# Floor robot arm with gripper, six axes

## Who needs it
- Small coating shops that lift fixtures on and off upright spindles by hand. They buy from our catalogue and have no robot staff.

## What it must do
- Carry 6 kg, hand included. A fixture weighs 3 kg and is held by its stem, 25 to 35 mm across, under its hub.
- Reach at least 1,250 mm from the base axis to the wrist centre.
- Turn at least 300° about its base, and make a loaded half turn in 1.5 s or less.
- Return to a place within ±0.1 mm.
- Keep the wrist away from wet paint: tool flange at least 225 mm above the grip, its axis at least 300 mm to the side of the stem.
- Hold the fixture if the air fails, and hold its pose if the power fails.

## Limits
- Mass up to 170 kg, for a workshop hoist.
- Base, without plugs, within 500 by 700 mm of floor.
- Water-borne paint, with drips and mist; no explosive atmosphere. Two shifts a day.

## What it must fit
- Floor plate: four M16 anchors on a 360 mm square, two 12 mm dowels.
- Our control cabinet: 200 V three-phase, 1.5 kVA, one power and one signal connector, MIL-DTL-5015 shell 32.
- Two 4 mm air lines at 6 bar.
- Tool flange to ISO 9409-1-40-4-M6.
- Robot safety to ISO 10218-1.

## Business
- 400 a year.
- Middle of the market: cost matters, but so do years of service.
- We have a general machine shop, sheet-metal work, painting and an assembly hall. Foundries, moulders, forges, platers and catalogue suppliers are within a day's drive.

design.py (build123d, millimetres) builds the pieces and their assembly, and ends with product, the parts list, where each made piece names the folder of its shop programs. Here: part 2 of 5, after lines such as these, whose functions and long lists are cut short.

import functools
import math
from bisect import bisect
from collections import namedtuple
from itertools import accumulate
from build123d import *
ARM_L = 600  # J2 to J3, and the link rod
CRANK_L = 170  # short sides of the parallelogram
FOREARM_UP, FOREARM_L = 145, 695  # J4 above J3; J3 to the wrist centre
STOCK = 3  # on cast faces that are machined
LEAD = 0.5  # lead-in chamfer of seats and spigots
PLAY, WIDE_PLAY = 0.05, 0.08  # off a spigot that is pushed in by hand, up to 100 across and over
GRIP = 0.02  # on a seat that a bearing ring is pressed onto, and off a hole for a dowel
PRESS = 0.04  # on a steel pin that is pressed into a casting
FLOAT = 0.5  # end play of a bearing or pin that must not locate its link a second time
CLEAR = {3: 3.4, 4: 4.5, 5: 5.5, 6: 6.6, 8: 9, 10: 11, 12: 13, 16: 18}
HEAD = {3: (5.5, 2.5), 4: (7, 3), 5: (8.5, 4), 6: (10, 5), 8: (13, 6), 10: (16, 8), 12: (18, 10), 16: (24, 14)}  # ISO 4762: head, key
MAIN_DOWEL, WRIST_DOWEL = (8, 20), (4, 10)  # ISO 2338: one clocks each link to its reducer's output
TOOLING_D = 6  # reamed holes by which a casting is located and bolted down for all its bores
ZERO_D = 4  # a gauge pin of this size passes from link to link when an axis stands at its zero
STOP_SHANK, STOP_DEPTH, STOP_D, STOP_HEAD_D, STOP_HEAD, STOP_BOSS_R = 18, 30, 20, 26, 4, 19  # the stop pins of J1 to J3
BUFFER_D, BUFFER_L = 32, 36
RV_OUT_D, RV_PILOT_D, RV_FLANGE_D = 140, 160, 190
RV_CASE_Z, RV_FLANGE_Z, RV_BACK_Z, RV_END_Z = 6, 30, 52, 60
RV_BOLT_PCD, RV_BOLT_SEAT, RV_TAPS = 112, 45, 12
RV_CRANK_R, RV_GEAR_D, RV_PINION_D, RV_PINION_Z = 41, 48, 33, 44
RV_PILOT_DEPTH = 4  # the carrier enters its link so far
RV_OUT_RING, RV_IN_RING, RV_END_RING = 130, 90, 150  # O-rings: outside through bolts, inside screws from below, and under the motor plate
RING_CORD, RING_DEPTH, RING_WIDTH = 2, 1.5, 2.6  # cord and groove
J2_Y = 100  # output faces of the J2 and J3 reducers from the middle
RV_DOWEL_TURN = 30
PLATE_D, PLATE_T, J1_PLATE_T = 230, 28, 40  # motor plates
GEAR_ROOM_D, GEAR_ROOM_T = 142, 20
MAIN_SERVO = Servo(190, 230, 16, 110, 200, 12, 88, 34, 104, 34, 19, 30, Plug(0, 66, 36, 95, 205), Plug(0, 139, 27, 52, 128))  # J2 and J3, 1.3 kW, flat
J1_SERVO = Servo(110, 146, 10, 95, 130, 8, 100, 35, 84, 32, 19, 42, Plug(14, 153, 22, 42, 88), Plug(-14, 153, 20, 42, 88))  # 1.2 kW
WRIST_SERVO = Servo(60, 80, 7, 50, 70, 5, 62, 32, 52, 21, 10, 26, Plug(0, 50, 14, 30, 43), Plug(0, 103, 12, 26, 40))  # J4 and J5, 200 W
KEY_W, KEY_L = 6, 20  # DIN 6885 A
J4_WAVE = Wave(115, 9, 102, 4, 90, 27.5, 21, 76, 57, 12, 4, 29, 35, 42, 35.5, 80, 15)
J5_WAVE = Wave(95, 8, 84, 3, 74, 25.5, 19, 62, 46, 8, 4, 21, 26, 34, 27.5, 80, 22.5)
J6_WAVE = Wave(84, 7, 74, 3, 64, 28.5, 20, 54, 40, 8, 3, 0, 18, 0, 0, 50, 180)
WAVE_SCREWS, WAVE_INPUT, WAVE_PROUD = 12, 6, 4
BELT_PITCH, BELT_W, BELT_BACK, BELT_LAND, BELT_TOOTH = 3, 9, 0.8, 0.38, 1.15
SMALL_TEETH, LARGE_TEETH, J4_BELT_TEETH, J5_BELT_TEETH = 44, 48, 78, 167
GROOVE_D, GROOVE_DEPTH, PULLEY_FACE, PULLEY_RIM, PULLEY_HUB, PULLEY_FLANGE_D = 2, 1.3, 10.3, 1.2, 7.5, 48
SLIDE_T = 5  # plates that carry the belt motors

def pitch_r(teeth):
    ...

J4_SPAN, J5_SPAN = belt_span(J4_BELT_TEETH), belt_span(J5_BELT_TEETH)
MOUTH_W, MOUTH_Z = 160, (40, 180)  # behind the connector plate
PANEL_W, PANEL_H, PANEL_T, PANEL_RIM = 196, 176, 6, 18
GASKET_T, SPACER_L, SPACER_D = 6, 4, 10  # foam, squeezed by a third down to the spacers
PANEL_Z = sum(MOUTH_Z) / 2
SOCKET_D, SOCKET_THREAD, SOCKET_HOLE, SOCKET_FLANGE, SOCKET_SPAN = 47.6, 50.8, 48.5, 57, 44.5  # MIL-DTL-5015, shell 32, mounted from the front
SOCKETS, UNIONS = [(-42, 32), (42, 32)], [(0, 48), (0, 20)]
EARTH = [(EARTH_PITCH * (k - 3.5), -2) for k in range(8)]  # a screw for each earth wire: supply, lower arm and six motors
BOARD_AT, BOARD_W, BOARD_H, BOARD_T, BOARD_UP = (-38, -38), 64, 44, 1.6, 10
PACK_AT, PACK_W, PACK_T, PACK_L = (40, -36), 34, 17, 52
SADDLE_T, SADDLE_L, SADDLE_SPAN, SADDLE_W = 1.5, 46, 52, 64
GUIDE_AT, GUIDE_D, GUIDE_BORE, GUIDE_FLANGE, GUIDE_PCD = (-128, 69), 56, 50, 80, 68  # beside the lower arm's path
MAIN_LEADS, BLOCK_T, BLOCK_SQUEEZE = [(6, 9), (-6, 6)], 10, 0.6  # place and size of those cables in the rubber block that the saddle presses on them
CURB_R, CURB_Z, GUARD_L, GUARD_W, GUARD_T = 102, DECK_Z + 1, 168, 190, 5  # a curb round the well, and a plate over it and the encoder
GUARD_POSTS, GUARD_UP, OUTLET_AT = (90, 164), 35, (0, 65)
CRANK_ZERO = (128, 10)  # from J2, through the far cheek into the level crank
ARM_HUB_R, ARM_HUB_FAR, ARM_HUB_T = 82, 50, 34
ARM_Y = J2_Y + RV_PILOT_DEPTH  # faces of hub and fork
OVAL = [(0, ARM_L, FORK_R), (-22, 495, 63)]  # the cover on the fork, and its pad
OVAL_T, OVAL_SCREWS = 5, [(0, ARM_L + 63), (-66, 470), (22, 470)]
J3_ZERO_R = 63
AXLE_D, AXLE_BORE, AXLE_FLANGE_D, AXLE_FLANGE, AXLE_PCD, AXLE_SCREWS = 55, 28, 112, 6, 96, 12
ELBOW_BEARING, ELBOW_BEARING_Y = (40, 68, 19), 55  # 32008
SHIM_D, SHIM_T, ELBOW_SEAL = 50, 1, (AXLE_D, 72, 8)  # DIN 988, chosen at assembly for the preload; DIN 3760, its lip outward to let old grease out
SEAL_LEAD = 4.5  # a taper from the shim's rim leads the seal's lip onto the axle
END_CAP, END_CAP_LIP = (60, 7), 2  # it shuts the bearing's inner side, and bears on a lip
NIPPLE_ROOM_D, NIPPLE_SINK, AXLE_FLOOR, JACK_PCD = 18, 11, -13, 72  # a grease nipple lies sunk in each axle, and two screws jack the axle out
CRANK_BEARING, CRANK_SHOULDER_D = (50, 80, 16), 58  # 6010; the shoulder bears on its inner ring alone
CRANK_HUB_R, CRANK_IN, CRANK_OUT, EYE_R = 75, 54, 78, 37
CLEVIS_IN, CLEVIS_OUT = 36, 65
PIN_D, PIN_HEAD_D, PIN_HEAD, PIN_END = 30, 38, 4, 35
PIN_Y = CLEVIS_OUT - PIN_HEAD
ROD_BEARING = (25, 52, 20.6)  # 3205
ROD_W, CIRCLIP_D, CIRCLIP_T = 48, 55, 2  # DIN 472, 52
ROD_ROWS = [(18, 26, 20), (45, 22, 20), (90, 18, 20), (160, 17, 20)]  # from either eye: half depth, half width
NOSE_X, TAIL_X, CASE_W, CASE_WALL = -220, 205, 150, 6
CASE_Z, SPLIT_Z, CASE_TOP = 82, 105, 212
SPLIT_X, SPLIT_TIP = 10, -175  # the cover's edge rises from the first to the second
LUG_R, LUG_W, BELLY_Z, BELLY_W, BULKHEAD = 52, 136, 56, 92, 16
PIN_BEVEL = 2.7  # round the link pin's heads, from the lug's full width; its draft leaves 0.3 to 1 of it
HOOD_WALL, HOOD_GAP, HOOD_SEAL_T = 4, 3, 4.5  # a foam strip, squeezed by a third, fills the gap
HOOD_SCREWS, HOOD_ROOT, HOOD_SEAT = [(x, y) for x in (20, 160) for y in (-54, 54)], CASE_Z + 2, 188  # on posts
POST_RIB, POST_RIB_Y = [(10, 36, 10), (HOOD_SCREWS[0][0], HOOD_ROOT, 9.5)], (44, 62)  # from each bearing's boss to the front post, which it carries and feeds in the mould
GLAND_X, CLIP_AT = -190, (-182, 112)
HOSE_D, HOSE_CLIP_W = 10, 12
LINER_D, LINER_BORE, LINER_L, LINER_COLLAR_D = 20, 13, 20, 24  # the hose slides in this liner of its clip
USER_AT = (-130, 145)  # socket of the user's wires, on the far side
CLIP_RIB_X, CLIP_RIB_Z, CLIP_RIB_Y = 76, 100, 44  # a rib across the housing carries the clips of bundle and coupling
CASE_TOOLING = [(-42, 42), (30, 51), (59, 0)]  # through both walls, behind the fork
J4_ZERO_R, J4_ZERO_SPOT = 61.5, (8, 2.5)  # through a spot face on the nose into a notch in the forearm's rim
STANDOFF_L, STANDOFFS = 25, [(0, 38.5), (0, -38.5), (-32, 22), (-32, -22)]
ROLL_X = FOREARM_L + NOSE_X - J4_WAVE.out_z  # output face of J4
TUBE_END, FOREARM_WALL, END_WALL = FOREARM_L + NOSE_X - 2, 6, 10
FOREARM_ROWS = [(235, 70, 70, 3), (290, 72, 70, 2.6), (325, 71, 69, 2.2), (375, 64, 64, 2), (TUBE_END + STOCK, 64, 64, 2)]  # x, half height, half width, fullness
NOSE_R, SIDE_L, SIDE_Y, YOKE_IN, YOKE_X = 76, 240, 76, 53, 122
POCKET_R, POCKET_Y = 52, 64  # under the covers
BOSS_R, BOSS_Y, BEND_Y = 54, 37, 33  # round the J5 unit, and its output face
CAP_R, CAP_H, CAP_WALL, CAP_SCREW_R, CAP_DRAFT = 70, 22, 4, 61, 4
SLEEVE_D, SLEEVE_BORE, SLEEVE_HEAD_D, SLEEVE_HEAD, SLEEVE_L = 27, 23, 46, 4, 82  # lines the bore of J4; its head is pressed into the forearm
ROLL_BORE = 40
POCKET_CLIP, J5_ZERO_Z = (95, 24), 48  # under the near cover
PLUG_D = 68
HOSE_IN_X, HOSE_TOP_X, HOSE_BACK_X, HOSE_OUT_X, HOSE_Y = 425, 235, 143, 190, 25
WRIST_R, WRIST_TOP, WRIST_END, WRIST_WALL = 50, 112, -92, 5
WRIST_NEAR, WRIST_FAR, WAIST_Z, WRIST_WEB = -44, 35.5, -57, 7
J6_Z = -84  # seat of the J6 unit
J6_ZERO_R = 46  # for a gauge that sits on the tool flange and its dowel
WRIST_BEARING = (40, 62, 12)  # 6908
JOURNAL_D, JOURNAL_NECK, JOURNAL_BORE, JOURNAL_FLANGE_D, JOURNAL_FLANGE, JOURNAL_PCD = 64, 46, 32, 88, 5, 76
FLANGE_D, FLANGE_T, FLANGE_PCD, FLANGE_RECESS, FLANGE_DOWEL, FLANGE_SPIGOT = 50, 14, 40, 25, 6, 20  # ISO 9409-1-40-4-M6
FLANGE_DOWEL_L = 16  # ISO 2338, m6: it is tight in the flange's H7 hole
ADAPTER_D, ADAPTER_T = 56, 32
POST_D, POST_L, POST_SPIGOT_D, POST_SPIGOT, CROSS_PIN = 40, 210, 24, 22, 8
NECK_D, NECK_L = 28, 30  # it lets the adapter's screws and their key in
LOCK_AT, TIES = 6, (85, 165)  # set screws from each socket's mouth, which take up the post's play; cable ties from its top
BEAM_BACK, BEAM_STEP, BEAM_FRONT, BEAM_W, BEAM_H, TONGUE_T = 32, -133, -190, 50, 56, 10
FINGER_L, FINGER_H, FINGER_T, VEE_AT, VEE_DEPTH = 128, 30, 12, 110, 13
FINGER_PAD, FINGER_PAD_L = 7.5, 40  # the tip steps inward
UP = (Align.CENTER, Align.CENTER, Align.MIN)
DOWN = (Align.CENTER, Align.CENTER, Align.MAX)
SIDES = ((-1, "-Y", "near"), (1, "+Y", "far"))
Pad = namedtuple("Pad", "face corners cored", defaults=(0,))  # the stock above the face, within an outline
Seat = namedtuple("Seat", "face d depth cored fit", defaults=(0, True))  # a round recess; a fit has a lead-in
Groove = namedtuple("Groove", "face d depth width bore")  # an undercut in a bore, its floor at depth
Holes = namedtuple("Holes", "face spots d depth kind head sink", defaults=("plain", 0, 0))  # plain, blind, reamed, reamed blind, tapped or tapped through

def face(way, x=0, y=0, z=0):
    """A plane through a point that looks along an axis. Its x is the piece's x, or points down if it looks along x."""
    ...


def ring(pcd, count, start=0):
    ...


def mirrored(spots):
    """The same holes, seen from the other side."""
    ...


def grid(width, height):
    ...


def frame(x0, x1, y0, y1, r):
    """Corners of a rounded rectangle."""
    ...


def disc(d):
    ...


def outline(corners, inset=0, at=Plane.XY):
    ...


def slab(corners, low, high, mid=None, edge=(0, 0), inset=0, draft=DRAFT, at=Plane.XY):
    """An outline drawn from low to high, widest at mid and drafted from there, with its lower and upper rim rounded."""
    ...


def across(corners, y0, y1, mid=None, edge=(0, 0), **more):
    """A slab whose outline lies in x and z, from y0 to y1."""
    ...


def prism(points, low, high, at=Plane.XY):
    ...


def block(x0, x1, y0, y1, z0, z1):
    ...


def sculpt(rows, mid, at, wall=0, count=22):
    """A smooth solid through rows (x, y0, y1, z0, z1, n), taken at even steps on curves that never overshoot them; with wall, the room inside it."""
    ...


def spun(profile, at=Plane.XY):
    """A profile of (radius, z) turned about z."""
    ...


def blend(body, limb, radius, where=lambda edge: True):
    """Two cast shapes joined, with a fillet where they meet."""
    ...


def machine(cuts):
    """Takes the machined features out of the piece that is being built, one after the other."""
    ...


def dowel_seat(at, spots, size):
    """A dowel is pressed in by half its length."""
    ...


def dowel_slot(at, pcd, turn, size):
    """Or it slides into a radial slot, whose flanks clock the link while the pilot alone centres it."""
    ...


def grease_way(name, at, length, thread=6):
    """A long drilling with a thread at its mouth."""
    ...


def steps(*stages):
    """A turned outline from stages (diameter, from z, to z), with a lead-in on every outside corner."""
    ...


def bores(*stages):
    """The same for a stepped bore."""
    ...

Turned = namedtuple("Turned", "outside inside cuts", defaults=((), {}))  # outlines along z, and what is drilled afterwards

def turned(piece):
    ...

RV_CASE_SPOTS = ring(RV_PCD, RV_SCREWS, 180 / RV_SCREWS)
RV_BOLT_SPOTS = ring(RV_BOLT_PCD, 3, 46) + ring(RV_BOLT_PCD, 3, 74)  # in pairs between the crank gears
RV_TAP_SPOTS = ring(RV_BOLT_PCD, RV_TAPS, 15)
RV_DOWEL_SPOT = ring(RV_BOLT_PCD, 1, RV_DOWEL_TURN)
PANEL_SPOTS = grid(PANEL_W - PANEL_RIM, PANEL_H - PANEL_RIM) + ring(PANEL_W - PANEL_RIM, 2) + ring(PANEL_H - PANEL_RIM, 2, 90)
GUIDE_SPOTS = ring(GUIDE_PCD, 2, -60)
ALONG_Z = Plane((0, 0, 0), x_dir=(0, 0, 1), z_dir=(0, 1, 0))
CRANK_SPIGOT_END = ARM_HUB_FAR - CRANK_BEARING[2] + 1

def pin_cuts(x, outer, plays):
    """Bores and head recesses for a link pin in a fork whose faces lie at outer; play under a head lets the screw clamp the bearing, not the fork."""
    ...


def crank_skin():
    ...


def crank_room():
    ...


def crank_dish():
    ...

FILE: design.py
CRANK_CUTS = {
    "hub": Pad(face("+Y", y=ARM_Y), disc(2 * CRANK_HUB_R + 4), 66),
    "J3 carrier pilot": Seat(face("+Y", y=ARM_Y), RV_OUT_D, RV_PILOT_DEPTH, 72),
    "J3 carrier bolts": Holes(face("+Y", y=J2_Y), RV_BOLT_SPOTS, 12, 24, "tapped"),
    "spigot end": Pad(face("-Y", y=CRANK_SPIGOT_END), disc(CRANK_BEARING[0] + 18)),
    **pin_cuts(CRANK_L, (CLEVIS_OUT, CRANK_OUT), (FLOAT, 0)),
    "J3 dowel": dowel_slot(face("+Y", y=J2_Y), RV_BOLT_PCD, RV_DOWEL_TURN, MAIN_DOWEL),
    "crank zero": Holes(face("+Y", y=CRANK_OUT), mirrored([CRANK_ZERO]), ZERO_D, 10, "reamed blind"),
    **grease_way("grease", face("+X", CRANK_HUB_R, (CRANK_OUT + ARM_Y) / 2), CRANK_HUB_R - 34),
}


def make_crank():
    r = (CRANK_BEARING[0] + GRIP) / 2
    with BuildPart() as crank:
        add(crank_skin())
        add([crank_room(), crank_dish()], mode=Mode.SUBTRACT)
        machine(CRANK_CUTS)
        add(spun([(r - LEAD, CRANK_SPIGOT_END), (r, CRANK_SPIGOT_END + LEAD), (r, ARM_HUB_FAR), (r + 12, ARM_HUB_FAR), (r + 12, CRANK_SPIGOT_END)], face("+Y")), mode=Mode.SUBTRACT)  # bearing seat
    return crank.part


@functools.cache
def rod_skin():
    rows = ROD_ROWS + [(ARM_L - z, t, w) for z, t, w in ROD_ROWS[::-1]]
    with BuildPart() as skin:
        add(sculpt([(z, -t, t, -w, w, 4) for z, t, w in rows], 0, ALONG_Z, count=24))
        for z in (0, ARM_L):
            add(across([(0, z, EYE_R - 1)], -ROD_W / 2 - STOCK, ROD_W / 2, 0))
            fillet(skin.edges(Select.NEW), 3)
    return skin.part


ROD_CUTS = {}
for z, name in ((0, "lower"), (ARM_L, "upper")):
    eye = face("-Y", 0, -ROD_W / 2, z)
    ROD_CUTS |= {
        f"{name} eye": Pad(eye, disc(2 * EYE_R + 2)),
        f"{name} bearing": Seat(eye, ROD_BEARING[1], (ROD_W + ROD_BEARING[2]) / 2),
        f"{name} shoulder": Seat(eye.offset(-(ROD_W + ROD_BEARING[2]) / 2), ROD_BEARING[1] - 7, (ROD_W - ROD_BEARING[2]) / 2 + 0.5, fit=False),
        f"{name} circlip": Groove(eye, CIRCLIP_D, (ROD_W - ROD_BEARING[2]) / 2, CIRCLIP_T + 0.15, ROD_BEARING[1]),
    }


def make_link_rod():
    with BuildPart() as rod:
        add(rod_skin())
        machine(ROD_CUTS)
    return rod.part


# ================================================================ elbow housing and its cover
CASE_PLAN = [(TAIL_X - 30, CASE_W / 2 - 30, 30), (NOSE_X - STOCK + 24, CASE_W / 2 - 24, 24), (NOSE_X - STOCK + 24, 24 - CASE_W / 2, 24), (TAIL_X - 30, 30 - CASE_W / 2, 30)]
LUG = [(0, 0, LUG_R), (52, -55, -20), (CRANK_L + 12, -12, 23), (TAIL_X - 12, CASE_Z + 8, 14), (-62, CASE_Z + 8, 14)]
ROD_GAP = [(164, 62, 12), (120, 17, -12), (32, -62, 12), (TAIL_X + 25, -62, 12), (TAIL_X + 25, 62, 12)]
J4_FACE = face("-X", NOSE_X, 0, FOREARM_UP)
END_CAP_Y = ELBOW_BEARING_Y - ELBOW_BEARING[2] - FLOAT - END_CAP[1]


def case_shell(wall=0):
    """The box of housing and cover together, or the room inside it."""
    return slab(CASE_PLAN, CASE_Z + wall, CASE_TOP - wall, SPLIT_Z, (max(7 - wall, 2), 18 - wall), wall, 1.2)


def above_split(lift):
    """All that lies on the cover's side of the seam, from so far beyond its middle."""
    slope = math.atan2(CASE_TOP - SPLIT_Z, SPLIT_X - SPLIT_TIP)
    shift, knee = lift * math.tan(slope / 2), SPLIT_X - 8 / math.tan(slope)
    tip = (SPLIT_TIP + lift, CASE_TOP - 8 + lift / math.cos(slope) - lift * math.tan(slope))
    return prism([(TAIL_X + 40, SPLIT_Z + lift), (TAIL_X + 40, CASE_TOP + 30), (tip[0], CASE_TOP + 30), tip, (knee + shift, SPLIT_Z + lift)], -100, 100, Plane.XZ)


@functools.cache
def case_skin():
    lug = across(LUG, -LUG_W, LUG_W) & slab(frame(-150, 260, -LUG_W / 2, LUG_W / 2, 10), -70, SPLIT_Z, SPLIT_Z, draft=1.1)
    lug = lug.solid()
    with BuildPart() as skin:
        add(blend(case_shell(), slab(frame(NOSE_X + 10, -30, -BELLY_W / 2, BELLY_W / 2, 18), BELLY_Z, CASE_Z + 5, CASE_Z + 5, (12, 0)), 5))
        add(lug.fillet(5, [e for e in lug.edges() if e.bounding_box().size.Y < 10 and e.center().Z < CASE_Z]) & slab(CASE_PLAN, -70, SPLIT_Z, SPLIT_Z, inset=0.5, draft=1))
    return skin.part


@functools.cache
def case_room():
    """The hollow, the gap for the link rod and the mouth for the cables."""
    inner = LUG_W / 2 - CASE_WALL - 3
    with BuildPart() as room:
        add(case_shell(CASE_WALL))
        add(block(NOSE_X - 10, NOSE_X + BULKHEAD, -100, 100, 0, 250), mode=Mode.SUBTRACT)
        add(slab(frame(NOSE_X + BULKHEAD + 1, -20, CASE_WALL - BELLY_W / 2, BELLY_W / 2 - CASE_WALL, 10), BELLY_Z + CASE_WALL, CASE_Z + 12, edge=(5, 0)))
        add(across([(0, 0, LUG_R - 8), (110, 22, 10), (132, CASE_Z + 10, 10), (-56, CASE_Z + 10, 10)], -inner, inner, edge=(4, 4)))
        for side, _, _ in SIDES:
            add(across(disc(2 * LUG_R - 12), side * (END_CAP_Y - END_CAP_LIP), side * LUG_W), mode=Mode.SUBTRACT)
        add(across(ROD_GAP, -CLEVIS_IN - CASE_WALL, CLEVIS_IN + CASE_WALL, inset=-CASE_WALL - 3), mode=Mode.SUBTRACT)
        add(across(ROD_GAP, -CLEVIS_IN, CLEVIS_IN))
        add(across([(0, 0, 12), (-62, -22, 8), (-62, -66, 8), (45, -66, 8)], -26, 26))
        add(slab(disc(J4_WAVE.body_d - 2 * STOCK), -BULKHEAD - 2, STOCK + 2, at=J4_FACE))
    return room.part


@functools.cache
def case_casting():
    with BuildPart() as case:
        add(case_skin())
        add(case_room(), mode=Mode.SUBTRACT)
        add(above_split(-HOOD_GAP / 2), mode=Mode.SUBTRACT)
        add([slab([(x, y, 10.5)], HOOD_ROOT, HOOD_SEAT + STOCK, HOOD_ROOT, draft=1) for x, y in HOOD_SCREWS])
        add([across(POST_RIB, *(side * y for y in POST_RIB_Y)) for side, _, _ in SIDES])
        add(across(frame(CLIP_RIB_X - 9, CLIP_RIB_X + 9, CLIP_RIB_Z - 13, CLIP_RIB_Z, 2), CASE_WALL - 2 - CASE_W / 2, CASE_W / 2 - CASE_WALL + 2))
    return case.part


CASE_CUTS = {
    "nose": Pad(J4_FACE, frame(-80, 70, -80, 80, 10)),
    "J4 unit": Seat(J4_FACE, J4_WAVE.body_d, BULKHEAD + 1, J4_WAVE.body_d - 2 * STOCK),
    "J4 unit screws": Holes(J4_FACE, ring(J4_WAVE.pcd, WAVE_SCREWS), 4, 10, "tapped"),
    **{f"cover boss {k}": Pad(face("+Z", x, y, HOOD_SEAT), disc(20)) for k, (x, y) in enumerate(HOOD_SCREWS, 1)},
    "cover screws": Holes(face("+Z", z=HOOD_SEAT), HOOD_SCREWS, 5, 13, "tapped"),
    "hose gland": Holes(face("+Z", GLAND_X, 0, CASE_TOP), [(0, 0)], 16, CASE_WALL + 1, "tapped through", 22, 0.5),
    "hose clip": Holes(face("-Y", CLIP_AT[0], -CASE_W / 2, CLIP_AT[1]), [(0, 0)], 5, CASE_WALL + 2, "tapped through", 14, 0.3),
    "user socket": Holes(face("+Y", USER_AT[0], CASE_W / 2, USER_AT[1]), [(0, 0)], 16, CASE_WALL + 3, "tapped through", 22, 1.5),
    **pin_cuts(CRANK_L, (LUG_W / 2, LUG_W / 2), (FLOAT, FLOAT)),
    "clips": Holes(face("+Z", CLIP_RIB_X, 0, CLIP_RIB_Z), ring(2 * CLIP_RIB_Y, 2, -90), 6, 14, "tapped through"),
    "J3 zero": Holes(face("+Y", 0, LUG_W / 2, J3_ZERO_R), [(0, 0)], ZERO_D, CASE_WALL + 4, "reamed"),
    "J4 zero": Holes(face("-X", NOSE_X, J4_ZERO_R, FOREARM_UP), [(0, 0)], ZERO_D, BULKHEAD + 1, "reamed", *J4_ZERO_SPOT),
}
for side, way, name in SIDES:
    CASE_CUTS |= {
        f"{name} bearing face": Seat(face(way, y=side * LUG_W / 2), 86, 4, fit=False),
        f"{name} elbow seal": Seat(face(way, y=side * (LUG_W / 2 - 4)), ELBOW_SEAL[1], ELBOW_SEAL[2]),
        f"{name} elbow bearing": Seat(face(way, y=side * (ELBOW_BEARING_Y + SHIM_T)), ELBOW_BEARING[1], SHIM_T + ELBOW_BEARING[2]),
        f"{name} end cap": Seat(face(way, y=side * (ELBOW_BEARING_Y - ELBOW_BEARING[2])), END_CAP[0], END_CAP[1] + FLOAT),
        f"{name} lip": Seat(face(way, y=side * END_CAP_Y), END_CAP[0] - 5, END_CAP_LIP + 0.5, fit=False),
        f"{name} tooling holes": Holes(face(way, y=side * LUG_W / 2), CASE_TOOLING if side < 0 else mirrored(CASE_TOOLING), TOOLING_D, 2 * CASE_WALL, "reamed"),
    }


def make_elbow_housing():
    with BuildPart() as case:
        add(case_casting())
        machine(CASE_CUTS)
        for seat in (CASE_CUTS[f"{name} pin head"] for _, _, name in SIDES):
            add(spun([(0, -PIN_BEVEL), (seat.d / 2, -PIN_BEVEL), (seat.d / 2 + PIN_BEVEL, 0), (0, 0)], seat.face), mode=Mode.SUBTRACT)
    return case.part


@functools.cache
def hood_casting():
    with BuildPart() as hood:
        add(case_shell())
        add(case_shell(HOOD_WALL), mode=Mode.SUBTRACT)
        add(above_split(HOOD_GAP / 2), mode=Mode.INTERSECT)
        add([slab([(x, y, 9)], HOOD_SEAT - STOCK, CASE_TOP - 3.5, CASE_TOP - 3.5) for x, y in HOOD_SCREWS])
    return hood.part


HOOD_CUTS = {
    **{f"boss {k}": Pad(face("-Z", x, y, HOOD_SEAT), disc(19)) for k, (x, y) in enumerate(HOOD_SCREWS, 1)},
    "screws": Holes(face("+Z", z=CASE_TOP), HOOD_SCREWS, CLEAR[5], CASE_TOP - HOOD_SEAT + 1, head=10, sink=6),
}


def make_elbow_cover():
    with BuildPart() as hood:
        add(hood_casting())
        machine(HOOD_CUTS)
    return hood.part


def hood_seal():
    """A foam strip, stuck on the housing's edge all round; it gives half of its squeeze to each edge."""
    with BuildPart() as strip:
        add(case_shell())
        add(case_shell(HOOD_WALL), mode=Mode.SUBTRACT)
        add(above_split(-HOOD_SEAL_T / 2), mode=Mode.INTERSECT)
        add(above_split(HOOD_SEAL_T / 2), mode=Mode.SUBTRACT)
    return strip.part


# ================================================================ forearm, its covers and the wrist body
ALONG_X = Plane((0, 0, 0), x_dir=(1, 0, 0), z_dir=(0, 1, 0))
CAP_SPOTS = [(-CAP_SCREW_R, 0), (SIDE_L + CAP_SCREW_R, 0), *((x, z * CAP_SCREW_R) for x in (40, SIDE_L - 40) for z in (-1, 1))]
SLIDE_GRID = (50, 84)
SLIDE_SPOTS = [(J5_SPAN + x, z) for x, z in grid(*SLIDE_GRID)]
ROLL_FACE = face("+X", TUBE_END)


def dowel_spot(wave):
    return ring(wave.out_pcd, 1, wave.dowel_turn)


def oblong(r):
    return [(0, 0, r), (SIDE_L, 0, r)]


def forearm_tube(wall=0):
    return sculpt([(x, -h, h, -w, w, n) for x, h, w, n in FOREARM_ROWS], 0, ALONG_X, wall, 14)


@functools.cache
def forearm_skin():
    with BuildPart() as skin:
        add(across(oblong(NOSE_R), -SIDE_Y - STOCK, SIDE_Y + STOCK, 0, (5, 5), draft=1.2))
        add(forearm_tube())
    return skin.part


def forearm_windows():
    """Through both sides: for the J5 motor and the cables, and the bores of J5 as cast."""
    return [across(corners, -POCKET_Y - 14, POCKET_Y + 14, 0) for corners in (frame(J5_SPAN - 38, J5_SPAN + 54, -36, 36, 10), disc(JOURNAL_D - STOCK))]


@functools.cache
def forearm_room():
    """The gap of the yoke, and the room for the J5 motor and the cables."""
    with BuildPart() as room:
        add(forearm_tube(FOREARM_WALL))
        add(block(ROLL_X - END_WALL - STOCK, TUBE_END + 20, -80, 80, -80, 80), mode=Mode.SUBTRACT)
        add(block(200, SIDE_L + POCKET_R + 20, YOKE_IN, 80, -80, 80), mode=Mode.SUBTRACT)
        add(block(200, SIDE_L + POCKET_R + 20, -YOKE_IN, -80, -80, 80), mode=Mode.SUBTRACT)
        add(across(frame(YOKE_X + FOREARM_WALL, SIDE_L + 15, FOREARM_WALL + 2 - NOSE_R, NOSE_R - FOREARM_WALL - 2, 12), -YOKE_IN - 1, YOKE_IN + 1, edge=(4, 4)))
        add(slab(frame(-NOSE_R - 30, YOKE_X, -YOKE_IN, YOKE_IN, 10), -NOSE_R - 25, NOSE_R + 25))
        add(across(disc(2 * BOSS_R), BOSS_Y, YOKE_IN + 1), mode=Mode.SUBTRACT)
        add(slab(disc(PLUG_D), YOKE_X - 5, YOKE_X + 15, at=Plane.YZ))
        add(forearm_windows())
        add(spun([(0, ROLL_X - END_WALL - 5), (ROLL_BORE / 2 - STOCK, ROLL_X - END_WALL - 5), (ROLL_BORE / 2 - STOCK, ROLL_X + 2 * STOCK),
                  (J4_WAVE.flange_d / 2 - 2, ROLL_X + 2 * STOCK), (J4_WAVE.flange_d / 2 - 2, TUBE_END + 30), (0, TUBE_END + 30)], Plane.YZ))
    return room.part


def forearm_pockets():
    return [across(oblong(POCKET_R - STOCK), side * (POCKET_Y + STOCK), side * (SIDE_Y + 2 * STOCK), side * (SIDE_Y + 2 * STOCK)) for side in (-1, 1)]


FOREARM_CUTS = {
    "rear end": Pad(ROLL_FACE, disc(136), J4_WAVE.flange_d - 8),
    "room of the J4 unit": Seat(ROLL_FACE, J4_WAVE.flange_d + 3, TUBE_END - ROLL_X - 3, ROLL_BORE - 2 * STOCK, False),
    "J4 output pilot": Seat(face("+X", ROLL_X + 3), J4_WAVE.out_d, 3, ROLL_BORE - 2 * STOCK),
    "head of the cable sleeve": Seat(face("+X", ROLL_X), SLEEVE_HEAD_D, SLEEVE_HEAD, ROLL_BORE - 2 * STOCK),
    "cable bore": Seat(face("+X", ROLL_X - SLEEVE_HEAD), ROLL_BORE, END_WALL + STOCK + 1 - SLEEVE_HEAD, ROLL_BORE - 2 * STOCK),
    "J4 output screws": Holes(face("+X", ROLL_X), ring(J4_WAVE.out_pcd, J4_WAVE.out_n), CLEAR[4], END_WALL + STOCK + 1),
    "seat of the output screws": Groove(face("+X", ROLL_X), 67, END_WALL + 4, 4, ROLL_BORE),
    "J4 dowel": dowel_seat(face("+X", ROLL_X), mirrored(dowel_spot(J4_WAVE)), WRIST_DOWEL),
}
for side, way, name in SIDES:
    FOREARM_CUTS |= {
        f"{name} side": Pad(face(way, y=side * SIDE_Y), oblong(NOSE_R + 2), 2 * POCKET_R - 12),
        f"{name} cover screws": Holes(face(way, y=side * SIDE_Y), CAP_SPOTS, 4, 10, "tapped"),
    }
FOREARM_CUTS |= {
    "J5 unit flange": Seat(face("+Y", y=POCKET_Y), J5_WAVE.flange_d + 1, POCKET_Y - BEND_Y - J5_WAVE.out_z + J5_WAVE.flange, JOURNAL_D - 8, False),
    "J5 unit pilot": Seat(face("+Y", y=BEND_Y + J5_WAVE.out_z - J5_WAVE.flange), J5_WAVE.body_d, 8, JOURNAL_D - 8),
    "J5 unit screws": Holes(face("+Y", y=BEND_Y + J5_WAVE.out_z - J5_WAVE.flange), ring(J5_WAVE.pcd, WAVE_SCREWS), 3, 8, "tapped through"),
    "J5 slide screws": Holes(face("+Y", y=POCKET_Y), SLIDE_SPOTS, 5, POCKET_Y - YOKE_IN, "tapped through"),
    "journal": Seat(face("-Y", y=-POCKET_Y), JOURNAL_D, POCKET_Y - YOKE_IN + 1, JOURNAL_D - 8),
    "journal screws": Holes(face("-Y", y=-POCKET_Y), ring(JOURNAL_PCD, 4, 45), 5, POCKET_Y - YOKE_IN + 1, "tapped through"),
    "hose inlet": Holes(face("-Y", HOSE_IN_X, -64, -12), [(0, 0)], 16, 13, "tapped through", 22, 2.5),
    "hose outlets above": Holes(face("+Z", 0, 0, NOSE_R), [(HOSE_TOP_X, HOSE_Y), (HOSE_BACK_X, HOSE_Y)], 16, 11, "tapped through", 22, 1.5),
    "hose outlet below": Holes(face("-Z", 0, 0, -NOSE_R), [(HOSE_OUT_X, -HOSE_Y)], 16, 11, "tapped through", 22, 1.5),
    "coupling clip": Holes(face("-Y", y=-POCKET_Y), [POCKET_CLIP], 6, POCKET_Y - YOKE_IN + 1, "tapped through"),
    "J5 zero": Holes(face("-Y", y=-POCKET_Y), [(0, J5_ZERO_Z)], ZERO_D, POCKET_Y - YOKE_IN + 1, "reamed"),
}


def make_forearm():
    with BuildPart() as forearm:
        add(forearm_skin())
        add([forearm_room(), *forearm_pockets()], mode=Mode.SUBTRACT)
        add([across(oblong(POCKET_R), side * POCKET_Y, side * (SIDE_Y + 2 * STOCK)) for side in (-1, 1)], mode=Mode.SUBTRACT)
        machine(FOREARM_CUTS)
        add(block(TUBE_END - ZERO_D, TUBE_END + 1, J4_ZERO_R - 5, J4_ZERO_R + 5, -ZERO_D / 2, ZERO_D / 2), mode=Mode.SUBTRACT)  # J4 zero
    return forearm.part


def cap_skin():
    return slab(oblong(CAP_R), -STOCK, CAP_H, -STOCK, (0, 7), draft=CAP_DRAFT)


def cap_room():
    with BuildPart() as room:
        add(slab(oblong(CAP_R - CAP_WALL - 1), -STOCK, CAP_H - CAP_WALL, -STOCK, (0, 3), draft=CAP_DRAFT))
        add([slab([(x, y, 8)], -STOCK, CAP_H, CAP_H) for x, y in CAP_SPOTS], mode=Mode.SUBTRACT)
    return room.part


CAP_CUTS = {
    "sealing face": Pad(face("-Z"), oblong(CAP_R + 3), 2 * CAP_SCREW_R - 22),
    "screws": Holes(face("+Z", z=CAP_H), CAP_SPOTS, CLEAR[4], CAP_H + 1, head=8, sink=5),
}


def make_wrist_cover():
    with BuildPart() as cap:
        add(cap_skin())
        add(cap_room(), mode=Mode.SUBTRACT)
        machine(CAP_CUTS)
    return cap.part


def wrist_shape(wall):
    """A round body with a domed end, flattened where it lies between the cheeks; with wall, the room for the J6 motor."""
    low = WAIST_Z + 2 if wall else WRIST_END - STOCK
    near, far = WRIST_NEAR + wall * 3, WRIST_FAR - wall * 2.4
    with BuildPart() as body:
        add(spun([(0, low), (WRIST_R - wall, low), (WRIST_R - wall, WRIST_TOP - wall - 5), (0, WRIST_TOP - wall)]))
        fillet(body.edges().filter_by(GeomType.CIRCLE).sort_by(Axis.Z)[-1], 24 - wall)
        add([prism([(y, WAIST_Z), (2 * y, WAIST_Z - 3), (2 * y, 130), (y, 130)], -60, 60, Plane.YZ) for y in (near, far)], mode=Mode.SUBTRACT)
    return body.part


def wrist_room():
    return wrist_shape(WRIST_WALL).fuse(slab(disc(J6_WAVE.body_d - 2 * STOCK), WRIST_END - 30, WAIST_Z + 4), across(disc(50), WRIST_NEAR - 20, -20, -20))


WRIST_CUTS = {
    "lower end": Pad(face("-Z", z=WRIST_END), disc(2 * WRIST_R + 4), J6_WAVE.body_d - 10),
    "J6 unit flange": Seat(face("-Z", z=WRIST_END), J6_WAVE.flange_d + 1, J6_Z - WRIST_END, J6_WAVE.body_d - 2 * STOCK, False),
    "J6 unit pilot": Seat(face("-Z", z=J6_Z), J6_WAVE.body_d, J6_WAVE.depth + 3, J6_WAVE.body_d - 2 * STOCK),
    "J6 unit screws": Holes(face("-Z", z=J6_Z), ring(J6_WAVE.pcd, WAVE_SCREWS), 3, 9, "tapped"),
    "J5 output pilot": Seat(face("+Y", y=WRIST_FAR), J5_WAVE.out_d, WRIST_FAR - BEND_Y),
    "J5 output screws": Holes(face("+Y", y=BEND_Y), ring(J5_WAVE.out_pcd, J5_WAVE.out_n), CLEAR[4], 11),
    "wrist bearing": Seat(face("-Y", y=WRIST_NEAR), WRIST_BEARING[1] - GRIP, WRIST_BEARING[2], 48),
    "bearing shoulder": Seat(face("-Y", y=WRIST_NEAR + WRIST_BEARING[2]), 56, 4, 48, False),
    "seat of the output screws": Seat(face("-Y", y=BEND_Y - WRIST_WEB - STOCK), 55, STOCK, fit=False),
    "J5 dowel": Holes(face("+Y", y=BEND_Y), mirrored(dowel_spot(J5_WAVE)), WRIST_DOWEL[0] - GRIP, 11, "reamed"),
    "J5 zero": Holes(face("-Y", y=WRIST_NEAR), [(0, J5_ZERO_Z)], ZERO_D, 8, "reamed blind"),
    "J6 zero": Holes(face("-Z", z=WRIST_END), ring(2 * J6_ZERO_R, 1), ZERO_D, 8, "reamed blind"),
}


def make_wrist_body():
    with BuildPart() as body:
        add(wrist_shape(0))
        add(wrist_room(), mode=Mode.SUBTRACT)
        machine(WRIST_CUTS)
    return body.part


# ================================================================ turned pieces
def motor_plate(d, t, servo, start, port, **reducer_screws):
    """Closes a cycloidal reducer's gear room, and carries its motor on an O-ring. Its grease port and the one behind the carrier lie on opposite sides of the gears."""
    inside = bores((RV_PILOT_D, 0, RV_END_Z - RV_BACK_Z + 0.1), (GEAR_ROOM_D, RV_END_Z - RV_BACK_Z + 0.1, GEAR_ROOM_T), (servo.pilot, GEAR_ROOM_T, t - RING_DEPTH))
    blind = servo.pcd < RV_END_RING  # screws over the gear room must not open it
    return Turned(steps((d, 0, t)), [*inside, (servo.pilot / 2 + RING_WIDTH, t - RING_DEPTH), (servo.pilot / 2 + RING_WIDTH, t - 0.2), (servo.pilot / 2 + RING_WIDTH + 0.2, t)], {
        "reducer screws": Holes(face("+Z", z=t), RV_CASE_SPOTS, CLEAR[8], t + 1, **reducer_screws),
        "motor screws": Holes(face("+Z", z=t), ring(servo.pcd, 4, start), servo.screw, *((12, "tapped") if blind else (t + 1, "tapped through"))),
        **port})


MOTOR_PLATE = motor_plate(PLATE_D, PLATE_T, MAIN_SERVO, 0, grease_way("grease", Plane(Rot(0, 0, 135) * face("+X", PLATE_D / 2, 0, GEAR_ROOM_T - 6).location), (PLATE_D - GEAR_ROOM_D) / 2 + 1), head=14, sink=9)
J1_PLATE = motor_plate(RV_FLANGE_D - WIDE_PLAY, J1_PLATE_T, J1_SERVO, 45, grease_way("grease", face("+Z", *OUTLET_AT, J1_PLATE_T), J1_PLATE_T - GEAR_ROOM_T + 1, 8))
GUIDE_TUBE = Turned(steps((GUIDE_FLANGE - 2, -6, 0), (GUIDE_D - 0.1, 0, 39)), bores((GUIDE_BORE, -6, 39)), {"screws": Holes(face("-Z", z=-6), GUIDE_SPOTS, CLEAR[5], 7)})
AXLE_SHOULDER = ELBOW_BEARING_Y + SHIM_T + AXLE_FLANGE - ARM_Y
AXLE_END = AXLE_SHOULDER - SHIM_T - ELBOW_BEARING[2]
AXLE_TOP = face("+Z", z=AXLE_FLANGE)
AXLE_STEPS = steps((ELBOW_BEARING[0] - 0.01, AXLE_END, AXLE_SHOULDER), (AXLE_D - PLAY, AXLE_SHOULDER, 0), (AXLE_FLANGE_D, 0, AXLE_FLANGE))  # the cone slides on, so that the shim can be changed
AXLE = Turned([*AXLE_STEPS[:3], (SHIM_D / 2, AXLE_SHOULDER), ((AXLE_D - PLAY) / 2, AXLE_SHOULDER + SEAL_LEAD), *AXLE_STEPS[5:]],
              [*bores((AXLE_BORE, AXLE_END, AXLE_FLOOR))[:2], (AXLE_BORE / 2, AXLE_FLOOR), (0, AXLE_FLOOR), (0, AXLE_FLANGE)],
              {"screws": Holes(AXLE_TOP, ring(AXLE_PCD, AXLE_SCREWS), CLEAR[6], AXLE_FLANGE + 1), "jacking threads": Holes(AXLE_TOP, ring(JACK_PCD, 2), 6, AXLE_FLANGE + 1, "tapped through"),
               "grease nipple": Holes(AXLE_TOP, [(0, 0)], 6, AXLE_FLANGE - AXLE_FLOOR + 1, "tapped through", NIPPLE_ROOM_D, NIPPLE_SINK)})
STOP_END = BUFFER_L + STOP_HEAD  # a stop pin bends in a crash and spares the castings; it is drawn out by its thread
STOP_PIN = Turned(steps((STOP_SHANK + PRESS, -STOP_DEPTH, 0), (STOP_D, 0, BUFFER_L), (STOP_HEAD_D, BUFFER_L, STOP_END)), (), {"puller": Holes(face("+Z", z=STOP_END), [(0, 0)], 8, 12, "tapped")})
RACE_Y = ROD_BEARING[2] / 2  # pin and cap are pressed into the fork, and clamp the bearing's inner ring between their shoulders
LINK_PIN = Turned(steps((ROD_BEARING[0] - 0.01, -PIN_END, RACE_Y), (PIN_D + PRESS, RACE_Y, PIN_Y), (PIN_HEAD_D, PIN_Y, CLEVIS_OUT)), (),
                  {"screw": Holes(face("-Z", z=-PIN_END), [(0, 0)], 8, 18, "tapped")})
CAP_FLOOR, CAP_SEAT, CAP_BORE, CAP_SINK_D = PIN_END + 2, CLEVIS_OUT - 9, ROD_BEARING[0] + 0.02, 15
PIN_CAP = Turned(steps((PIN_D + PRESS, RACE_Y, PIN_Y), (PIN_HEAD_D, PIN_Y, CLEVIS_OUT)),
                 [*bores((CAP_BORE, RACE_Y, CAP_FLOOR))[:2], (CAP_BORE / 2, CAP_FLOOR), (CLEAR[8] / 2, CAP_FLOOR), (CLEAR[8] / 2, CAP_SEAT), (CAP_SINK_D / 2, CAP_SEAT), *bores((CAP_SINK_D, CAP_SEAT, CLEVIS_OUT))[2:]])
SLEEVE = Turned(steps((SLEEVE_HEAD_D + 2 * PRESS, 0, SLEEVE_HEAD - 0.15), (SLEEVE_D, SLEEVE_HEAD - 0.15, SLEEVE_L)), bores((SLEEVE_BORE, 0, SLEEVE_L)))

LINER_MOUTH = [(LINER_BORE / 2 + wider, LINER_L / 2 - deep) for wider, deep in ((0, 7), (1, 2), (2.2, 0))]  # both ends flare
LINER = Turned(steps((LINER_D, -LINER_L / 2, HOSE_CLIP_W / 2), (LINER_COLLAR_D, HOSE_CLIP_W / 2, LINER_L / 2)), [*mirrored(LINER_MOUTH[::-1]), *LINER_MOUTH])
JOURNAL_SHOULDER = FLOAT - POCKET_Y - WRIST_NEAR
JOURNAL = Turned(steps((WRIST_BEARING[0] - 0.01, JOURNAL_SHOULDER - WRIST_BEARING[2], JOURNAL_SHOULDER), (JOURNAL_NECK, JOURNAL_SHOULDER, -8), (JOURNAL_D - PLAY, -8, 0), (JOURNAL_FLANGE_D, 0, JOURNAL_FLANGE)),
                 bores((JOURNAL_BORE, JOURNAL_SHOULDER - WRIST_BEARING[2], JOURNAL_FLANGE)),
                 {"screws": Holes(face("+Z", z=JOURNAL_FLANGE), ring(JOURNAL_PCD, 4, 45), CLEAR[5], JOURNAL_FLANGE + 1)})
TOOL_FLANGE = Turned(steps((FLANGE_SPIGOT - PLAY, -3, 0), (FLANGE_D, 0, FLANGE_T)), [(0, -3), (0, FLANGE_T - 5), (FLANGE_RECESS / 2, FLANGE_T - 5), *bores((FLANGE_RECESS, 0, FLANGE_T))[2:]], {
    "output screws": Holes(face("+Z", z=FLANGE_T), ring(J6_WAVE.out_pcd, J6_WAVE.out_n, 22.5), CLEAR[3], FLANGE_T + 1, head=6, sink=8),
    "tool screws": Holes(face("+Z", z=FLANGE_T), ring(FLANGE_PCD, 4, 45), 6, FLANGE_T + 1, "tapped through"),
    "J6 dowel": Holes(face("+Z", z=FLANGE_T), dowel_spot(J6_WAVE), WRIST_DOWEL[0] - GRIP, FLANGE_T + 1, "reamed"),
    "dowel": Holes(face("+Z", z=FLANGE_T), ring(FLANGE_PCD, 1), FLANGE_DOWEL, FLANGE_T + 1, "reamed")})  # ISO 9409-1-40-4-M6
SOCKET_FLOOR = ADAPTER_T - POST_SPIGOT - 0.5
ADAPTER = Turned(steps((FLANGE_RECESS - PLAY, -4, 0), (ADAPTER_D, 0, ADAPTER_T)), [(0, -4), (0, SOCKET_FLOOR), (POST_SPIGOT_D / 2, SOCKET_FLOOR), *bores((POST_SPIGOT_D, 0, ADAPTER_T))[2:]], {
    "flange screws": Holes(face("+Z", z=ADAPTER_T), ring(FLANGE_PCD, 4, 45), CLEAR[6], ADAPTER_T + 1, head=11, sink=ADAPTER_T - 10),
    "dowel": dowel_slot(face("-Z"), FLANGE_PCD, 0, (FLANGE_DOWEL, FLANGE_DOWEL_L)),
    "cross pin": Holes(face("+Y", 0, ADAPTER_D / 2, ADAPTER_T - POST_SPIGOT / 2), [(0, 0)], CROSS_PIN - GRIP, ADAPTER_D + 1, "reamed"),
    "set screw": Holes(face("-X", -ADAPTER_D / 2, 0, ADAPTER_T - LOCK_AT), [(0, 0)], 6, (ADAPTER_D - POST_SPIGOT_D) / 2 + 1, "tapped through")})
POST = Turned(steps((POST_SPIGOT_D - PLAY, -POST_SPIGOT, 0), (NECK_D, 0, NECK_L), (POST_D, NECK_L, POST_L), (POST_SPIGOT_D - PLAY, POST_L, POST_L + POST_SPIGOT)), (),
              {"cross pins": Holes(face("+Y", y=POST_SPIGOT_D / 2), [(0, POST_SPIGOT / 2), (0, -POST_L - POST_SPIGOT / 2)], CROSS_PIN, POST_SPIGOT_D + 1, "reamed")})


def make_motor_plate():
    return turned(MOTOR_PLATE)


def make_j1_motor_plate():
    return turned(J1_PLATE)


def make_guide_tube():
    return turned(GUIDE_TUBE)


def make_elbow_axle():
    return turned(AXLE)


def make_stop_pin():
    return turned(STOP_PIN)


def make_link_pin():
    return turned(LINK_PIN)


def make_pin_cap():
    return turned(PIN_CAP)


def make_cable_sleeve():
    return turned(SLEEVE)


def make_hose_liner():
    return turned(LINER)


def make_wrist_journal():
    return turned(JOURNAL)


def make_tool_flange():
    return turned(TOOL_FLANGE)


def make_tool_adapter():
    return turned(ADAPTER)


def make_tool_post():
    return turned(POST)


# ================================================================ driven pulleys
PULLEY_R = pitch_r(LARGE_TEETH) - BELT_LAND
J4_RIM, J4_RECESS, J5_RECESS = 3.5, 3, 5.7  # the J5 pulley reaches over its shaft's end, to keep the wrist slim


def pulley_blank(wave, rim, recess):
    """The teeth stand on z = 0, the flange lies below."""
    return Turned([(PULLEY_FLANGE_D / 2, -rim), (PULLEY_FLANGE_D / 2, 0), (PULLEY_R, 0), (PULLEY_R, PULLEY_FACE)], bores((wave.in_d + 0.02, -rim, recess - rim), (wave.bore, recess - rim, PULLEY_FACE)),
                  {"screws": Holes(face("+Z", z=PULLEY_FACE), ring(wave.in_pcd, 6), CLEAR[3], PULLEY_FACE + rim - recess + 0.5)})


J4_PULLEY, J5_PULLEY = pulley_blank(J4_WAVE, J4_RIM, J4_RECESS), pulley_blank(J5_WAVE, PULLEY_RIM, J5_RECESS)


def grooves(teeth):
    """Round-bottomed grooves, as a sketch."""
    floor = pitch_r(teeth) - BELT_LAND - GROOVE_DEPTH
    with BuildSketch() as sketch:
        with PolarLocations(floor + GROOVE_D, teeth):
            SlotOverall(2 * GROOVE_D, GROOVE_D)
    return sketch.sketch


def driven_pulley(blank):
    with BuildPart() as pulley:
        add(turned(blank))
        extrude(grooves(LARGE_TEETH), amount=PULLEY_FACE, mode=Mode.SUBTRACT)
    return pulley.part


def make_j4_pulley():
    return driven_pulley(J4_PULLEY)


def make_j5_pulley():
    return driven_pulley(J5_PULLEY)


# ================================================================ pieces from sheet and plate
Flat = namedtuple("Flat", "corners t holes cuts", defaults=((), {}))  # holes: outlines that the laser cuts


def rounds(spots, d):
    return [[(x, y, d / 2)] for x, y in spots]


def slots(spots, d, travel):
    return [[(x - travel, y, d / 2), (x + travel, y, d / 2)] for x, y in spots]


def around(at, spots):
    return [(at[0] + x, at[1] + y) for x, y in spots]


def flat(piece):
    with BuildPart() as plate:
        extrude(Face(outline(piece.corners), [outline(hole) for hole in piece.holes]), amount=piece.t, dir=(0, 0, 1))
        machine(piece.cuts)
    return plate.part


def slide_taps(x):
    return {"motor screws": Holes(face("+Z", z=SLIDE_T), around((x, 0), ring(WRIST_SERVO.pcd, 4, 45)), 5, SLIDE_T + 1, "tapped through"),
            "motor pilot": Seat(face("+Z", x, 0, SLIDE_T), WRIST_SERVO.pilot + 0.1, SLIDE_T + 1, WRIST_SERVO.pilot - 1, False)}


BOARD_SPOTS = grid(BOARD_W - 8, BOARD_H - 8)
PANEL_EDGE = frame(-PANEL_W / 2, PANEL_W / 2, -PANEL_H / 2, PANEL_H / 2, 8)
PANEL_TOP = face("+Z", z=PANEL_T)
PANEL = Flat(PANEL_EDGE, PANEL_T, rounds(PANEL_SPOTS, CLEAR[5]) + rounds(SOCKETS, SOCKET_HOLE) + rounds(UNIONS, 12.5), {
    "socket screws": Holes(PANEL_TOP, [p for at in SOCKETS for p in around(at, grid(SOCKET_SPAN, SOCKET_SPAN))], 4, PANEL_T + 1, "tapped through"),
    "earth screws": Holes(PANEL_TOP, EARTH, 5, PANEL_T + 1, "tapped through"),
    "board posts": Holes(PANEL_TOP, around(BOARD_AT, BOARD_SPOTS), 3, PANEL_T + 1, "tapped through"),
    "battery saddle": Holes(PANEL_TOP, around(PACK_AT, ring(SADDLE_SPAN, 2)), 5, PANEL_T + 1, "tapped through")})
GASKET = Flat(PANEL_EDGE, GASKET_T, rounds(PANEL_SPOTS, SPACER_D + 0.2) + [frame(-MOUTH_W / 2, MOUTH_W / 2, MOUTH_Z[0] - PANEL_Z, MOUTH_Z[1] - PANEL_Z, 10)])
OVAL_COVER = Flat(OVAL, OVAL_T, rounds(around(OVAL[0], ring(AXLE_PCD, AXLE_SCREWS)), HEAD[6][0] + 1) + rounds(OVAL_SCREWS, CLEAR[4]))  # it comes off over the axle's screws
J4_SLIDE = Flat([(J4_SPAN + 22, 26, 10), (0, 38, 11), (-32, 23, 9), (-42, 0, -14), (-32, -23, 9), (0, -38, 11), (J4_SPAN + 22, -26, 10)], SLIDE_T,
                slots(STANDOFFS, CLEAR[5], 1.5) + slots([(0, 0)], SLEEVE_D + 3, 1.5), slide_taps(J4_SPAN))
J5_SLIDE = Flat(frame(-46, 58, -50, 50, 8), SLIDE_T, slots(grid(*SLIDE_GRID), CLEAR[5], 2.5), slide_taps(0))
GUARD = Flat(frame(-GUARD_L / 2, GUARD_L / 2, -GUARD_W / 2, GUARD_W / 2, 36), GUARD_T, rounds(grid(*GUARD_POSTS), CLEAR[6]) + rounds([OUTLET_AT], 16))


def notch(x, d):
    """Corners of a notch in the cable block's upper edge, which is narrower than its cable and just as deep."""
    r, top = (d - BLOCK_SQUEEZE) / 2, PACK_T + BLOCK_SQUEEZE
    return [(x + r + 0.6, top - 0.6, 0.6), (x, PACK_T - r, -r), (x - r - 0.6, top - 0.6, 0.6)]


BLOCK_EDGE = frame(-PACK_W / 2, PACK_W / 2, 0, PACK_T + BLOCK_SQUEEZE, 2)
CABLE_BLOCK = Flat([BLOCK_EDGE[0], *(corner for lead in MAIN_LEADS for corner in notch(*lead)), *BLOCK_EDGE[1:]], BLOCK_T)


def make_connector_plate():
    return flat(PANEL)


def make_gasket():
    return flat(GASKET)


def make_arm_cover():
    return flat(OVAL_COVER)


def make_j4_motor_slide():
    return flat(J4_SLIDE)


def make_j5_motor_slide():
    return flat(J5_SLIDE)


def make_j1_guard():
    return flat(GUARD)


def make_cable_block():
    return flat(CABLE_BLOCK)


def make_saddle():
    """A hat-shaped strap: over the motor cables on each cheek, and over the battery pack."""
    half, top = PACK_W / 2 + SADDLE_T / 2, PACK_T + SADDLE_T / 2
    with BuildPart() as saddle:
        with BuildSketch(Plane.XZ):
            with BuildLine():
                FilletPolyline((-SADDLE_W / 2, SADDLE_T / 2), (-half, SADDLE_T / 2), (-half, top), (half, top), (half, SADDLE_T / 2), (SADDLE_W / 2, SADDLE_T / 2), radius=1.5 * SADDLE_T)
            trace(line_width=SADDLE_T)
        extrude(amount=SADDLE_L / 2, both=True)
        with Locations(*ring(SADDLE_SPAN, 2)):
            Hole(CLEAR[5] / 2)
    return saddle.part


def make_battery_board():
    with BuildPart() as board:
        with BuildSketch():
            Rectangle(BOARD_W, BOARD_H)
            with Locations(*BOARD_SPOTS):
                Circle(1.6, mode=Mode.SUBTRACT)
        extrude(amount=BOARD_T)
    return board.part


# ================================================================ milled pieces of the tool
GRIPPER_SPOTS = around(((BEAM_STEP + BEAM_FRONT) / 2 - 2, 0), grid(28, 30))
BEAM_PLAN = frame(BEAM_FRONT, BEAM_BACK, -BEAM_W / 2, BEAM_W / 2, 8)
BEAM_POCKET, BEAM_POCKET_DEPTH = [(BEAM_STEP + 27, 0, 18), (-48, 0, 18)], 46
BEAM_CUTS = {
    "post socket": Seat(face("+Z"), POST_SPIGOT_D, POST_SPIGOT + 0.5),
    "gripper screws": Holes(face("-Z", z=-BEAM_H), GRIPPER_SPOTS, CLEAR[5], TONGUE_T + 1, head=10, sink=5),
    "cross pin": Holes(face("+Y", 0, BEAM_W / 2, -POST_SPIGOT / 2), [(0, 0)], CROSS_PIN - GRIP, BEAM_W + 1, "reamed"),
    "set screw": Holes(face("+X", BEAM_BACK, 0, -LOCK_AT), [(0, 0)], 6, BEAM_BACK - POST_SPIGOT_D / 2 + 1, "tapped through"),
}
FINGER_SPOTS = [(-8, 0), (-22, 0)]
FINGER_CUTS = {"screws": Holes(face("+Z", z=FINGER_T), FINGER_SPOTS, CLEAR[5], FINGER_T + 1, head=10, sink=6)}


def make_tool_beam():
    with BuildPart() as beam:
        add(slab(BEAM_PLAN, -BEAM_H, 0))
        add(block(BEAM_FRONT, BEAM_STEP, -BEAM_W, BEAM_W, TONGUE_T - BEAM_H, 0), mode=Mode.SUBTRACT)  # seat of the gripper
        add(slab(BEAM_POCKET, -BEAM_POCKET_DEPTH, 0), mode=Mode.SUBTRACT)
        machine(BEAM_CUTS)
    return beam.part


def make_finger():
    """The flanks of the Vs centre a fixture's stem of 25 to 35 across, and its hub rests on the fingers."""
    with BuildPart() as finger:
        add(slab(frame(-FINGER_L, 0, -FINGER_H / 2, FINGER_H / 2, 4), -FINGER_PAD, FINGER_T))
        add(block(FINGER_PAD_L - FINGER_L, 0, -FINGER_H, FINGER_H, -FINGER_PAD, 0), mode=Mode.SUBTRACT)
        add(prism([(-VEE_AT - VEE_DEPTH, -FINGER_PAD), (-VEE_AT + VEE_DEPTH, -FINGER_PAD), (-VEE_AT, VEE_DEPTH - FINGER_PAD)], -FINGER_H, FINGER_H, Plane.XZ), mode=Mode.SUBTRACT)
        machine(FINGER_CUTS)
    return finger.part


# ================================================================ bought: servo motors; the face on z = 0, the shaft toward -z
def servo_section(servo, across_corners, reliefs):
    with BuildSketch() as sketch:
        Rectangle(servo.side, servo.side)
        Circle(across_corners / 2, mode=Mode.INTERSECT)
        if reliefs:
            with PolarLocations(servo.pcd / 2 + servo.screw, 4, 45):
                SlotOverall(4 * servo.screw, 2 * servo.screw, mode=Mode.SUBTRACT)
    return sketch.sketch


def servo_stator(servo):
    with BuildPart() as stator:
        extrude(servo_section(servo, servo.across, False), amount=servo.flange)
        extrude(servo_section(servo, 0.94 * servo.across, True), amount=servo.stator)
        Cylinder((servo.pilot - PLAY) / 2, 4.5 if servo.shaft_d > 12 else 3, align=DOWN)
        with PolarLocations(servo.pcd / 2, 4, 45):
            Hole(CLEAR[servo.screw] / 2)
        with Locations((0, 0, servo.flange + 4)):
            Cylinder(servo.side / 4 + 0.5, servo.stator - servo.flange - 10, align=UP, mode=Mode.SUBTRACT)
        Hole(servo.shaft_d / 2 + 0.05)
    return stator.part


def servo_rotor(servo):
    """Shaft, magnets, brake disc and code disc."""
    r, brake = servo.shaft_d / 2, servo.stator + servo.brake / 2
    with BuildPart() as rotor:
        with Locations((0, 0, -servo.shaft)):
            Cylinder(r, servo.shaft + servo.stator + servo.brake + 8, align=UP)
        chamfer(rotor.edges().sort_by(Axis.Z)[0], LEAD)
        for radius, low, high in ((servo.side / 4, servo.flange + 4.1, servo.stator - 6.1), (0.33 * servo.side, brake - 2, brake + 2), (0.35 * servo.cap_d, brake + servo.brake / 2 + 6, brake + servo.brake / 2 + 8)):
            with Locations((0, 0, low)):
                Cylinder(radius, high - low, align=UP)
        if servo.shaft_d > 12:  # keyway, and the thread for the input gear's screw
            add(key_shape(r - 3.5, 3 - servo.shaft), mode=Mode.SUBTRACT)
            with Locations((0, 0, -servo.shaft)):
                Cylinder(3, 16, align=UP, mode=Mode.SUBTRACT)
        else:
            add(block(r - 0.5, r, -r, r, -servo.shaft, -4), mode=Mode.SUBTRACT)
    return rotor.part


def servo_brake(servo):
    with BuildPart() as brake:
        extrude(Pos(0, 0, servo.stator) * servo_section(servo, 0.94 * servo.across, True), amount=servo.brake)
        with Locations((0, 0, servo.stator + servo.brake / 2)):
            Cylinder(0.33 * servo.side + 1, 4.6, mode=Mode.SUBTRACT)
        Cylinder(servo.shaft_d / 2 + 0.5, servo.stator + servo.brake, align=UP, mode=Mode.SUBTRACT)
    return brake.part


def servo_encoder(servo):
    low = servo.stator + servo.brake
    with BuildPart() as encoder:
        add(slab(disc(servo.cap_d), low, low + servo.cap, edge=(0, servo.cap_d / 16)))
        for plug in (servo.power, servo.encoder):
            if plug.z > low:  # socket
                add(block(0, plug.root, plug.y - plug.d / 2, plug.y + plug.d / 2, plug.z - plug.d / 2, plug.z + plug.d / 2))
        add(slab(disc(0.75 * servo.cap_d), low, low + 12), mode=Mode.SUBTRACT)
    return encoder.part


def servo_plugs(servo):
    """The keyed plugs for power with brake, and for the encoder: coupling nut, shell and cable clamp."""
    with BuildPart() as plugs:
        for p in (servo.power, servo.encoder):
            r, run = p.d / 2, p.tip - p.root
            if p.angled:
                add(block(p.root, p.tip, p.y - r, p.y + r, p.z - p.angled, p.z + r))
                continue
            add(spun([(0, 0), (r, 0), (r, 0.3 * run), (0.85 * r, 0.3 * run), (0.85 * r, 0.72 * run), (0.95 * r, 0.72 * run), (0.95 * r, 0.88 * run), (0.6 * r, run), (0, run)], face("+X", p.root, p.y, p.z)))
    return plugs.part


def key_shape(floor, low):
    return slab([(0, low + KEY_W / 2, KEY_W / 2), (0, low + KEY_L - KEY_W / 2, KEY_W / 2)], floor, floor + KEY_W, at=Plane.YZ)


# ================================================================ bought: reducers
def ring_groove(bore, z, way):
    return spun([(bore / 2 - 0.3, z), (bore / 2 - 0.3 + RING_WIDTH, z), (bore / 2 - 0.3 + RING_WIDTH, z + way * RING_DEPTH), (bore / 2 - 0.3, z + way * RING_DEPTH)])


def rv_case():
    pilot = RV_PILOT_D - WIDE_PLAY
    with BuildPart() as case:
        add(spun([*steps((pilot, RV_CASE_Z, RV_FLANGE_Z), (RV_FLANGE_D, RV_FLANGE_Z, RV_BACK_Z), (pilot, RV_BACK_Z, RV_END_Z)),
                  (RV_OUT_D / 2 + 0.05, RV_END_Z), (RV_OUT_D / 2 + 0.05, RV_CASE_Z + 7), (RV_OUT_D / 2 + 6, RV_CASE_Z + 7), (RV_OUT_D / 2 + 6, RV_CASE_Z)]))
        add(ring_groove(RV_END_RING, RV_END_Z, -1), mode=Mode.SUBTRACT)
        with Locations(*RV_CASE_SPOTS):
            Hole(CLEAR[8] / 2)
    return case.part


def rv_seal():
    r = RV_OUT_D / 2
    return spun([(r + 6, RV_CASE_Z), (r + 6, RV_CASE_Z + 7), (r + 4, RV_CASE_Z + 7), (r + 4, RV_CASE_Z + 2), (r + 2, RV_CASE_Z + 2), (r + 1.5, RV_CASE_Z + 6), (r - 0.2, RV_CASE_Z + 5), (r + 0.6, RV_CASE_Z)])


def rv_carrier(through):
    """The output, with the spur gears of its three crankshafts; for through bolts, or tapped."""
    with BuildPart() as carrier:
        add(spun([*steps((RV_OUT_D - WIDE_PLAY, 0, RV_END_Z - 2)), (RV_PINION_D / 2 + 3, RV_END_Z - 2), (RV_PINION_D / 2 + 3, 0)]))
        with Locations((0, 0, RV_END_Z - 2)), PolarLocations(RV_CRANK_R, 3):
            Cylinder(8, 12, align=UP)
            with Locations((0, 0, 2)):
                Cylinder(RV_GEAR_D / 2, 8, align=UP)
        add(ring_groove(RV_OUT_RING if through else RV_IN_RING, 0, 1), mode=Mode.SUBTRACT)
        if through:
            machine({"bolts": Holes(face("+Z", z=RV_END_Z - 2), RV_BOLT_SPOTS, CLEAR[12], RV_END_Z, head=19, sink=RV_END_Z - 2 - RV_BOLT_SEAT)})
        else:
            machine(RV_TAPPED)
        machine({"dowel": dowel_seat(face("-Z"), mirrored(RV_DOWEL_SPOT), MAIN_DOWEL)})
    return carrier.part


RV_TAPPED = {"screws": Holes(face("-Z"), RV_TAP_SPOTS, 10, 20, "tapped")}
SHAFT_END = RV_BACK_Z + PLATE_T - MAIN_SERVO.shaft  # of each main motor, above the output face


def rv_pinion():
    r = MAIN_SERVO.shaft_d / 2
    with BuildPart() as pinion:
        add(spun([*steps((28, RV_PINION_Z, RV_END_Z - 1), (RV_PINION_D, RV_END_Z - 1, RV_END_Z + 9), (30, RV_END_Z + 9, RV_END_Z + 15)),
                  (r + 0.01, RV_END_Z + 15), (r + 0.01, SHAFT_END), (CLEAR[6] / 2, SHAFT_END), (CLEAR[6] / 2, RV_PINION_Z)]))
        add(block(0, r + 2.8, -KEY_W / 2, KEY_W / 2, SHAFT_END, RV_END_Z + 15), mode=Mode.SUBTRACT)
    return pinion.part
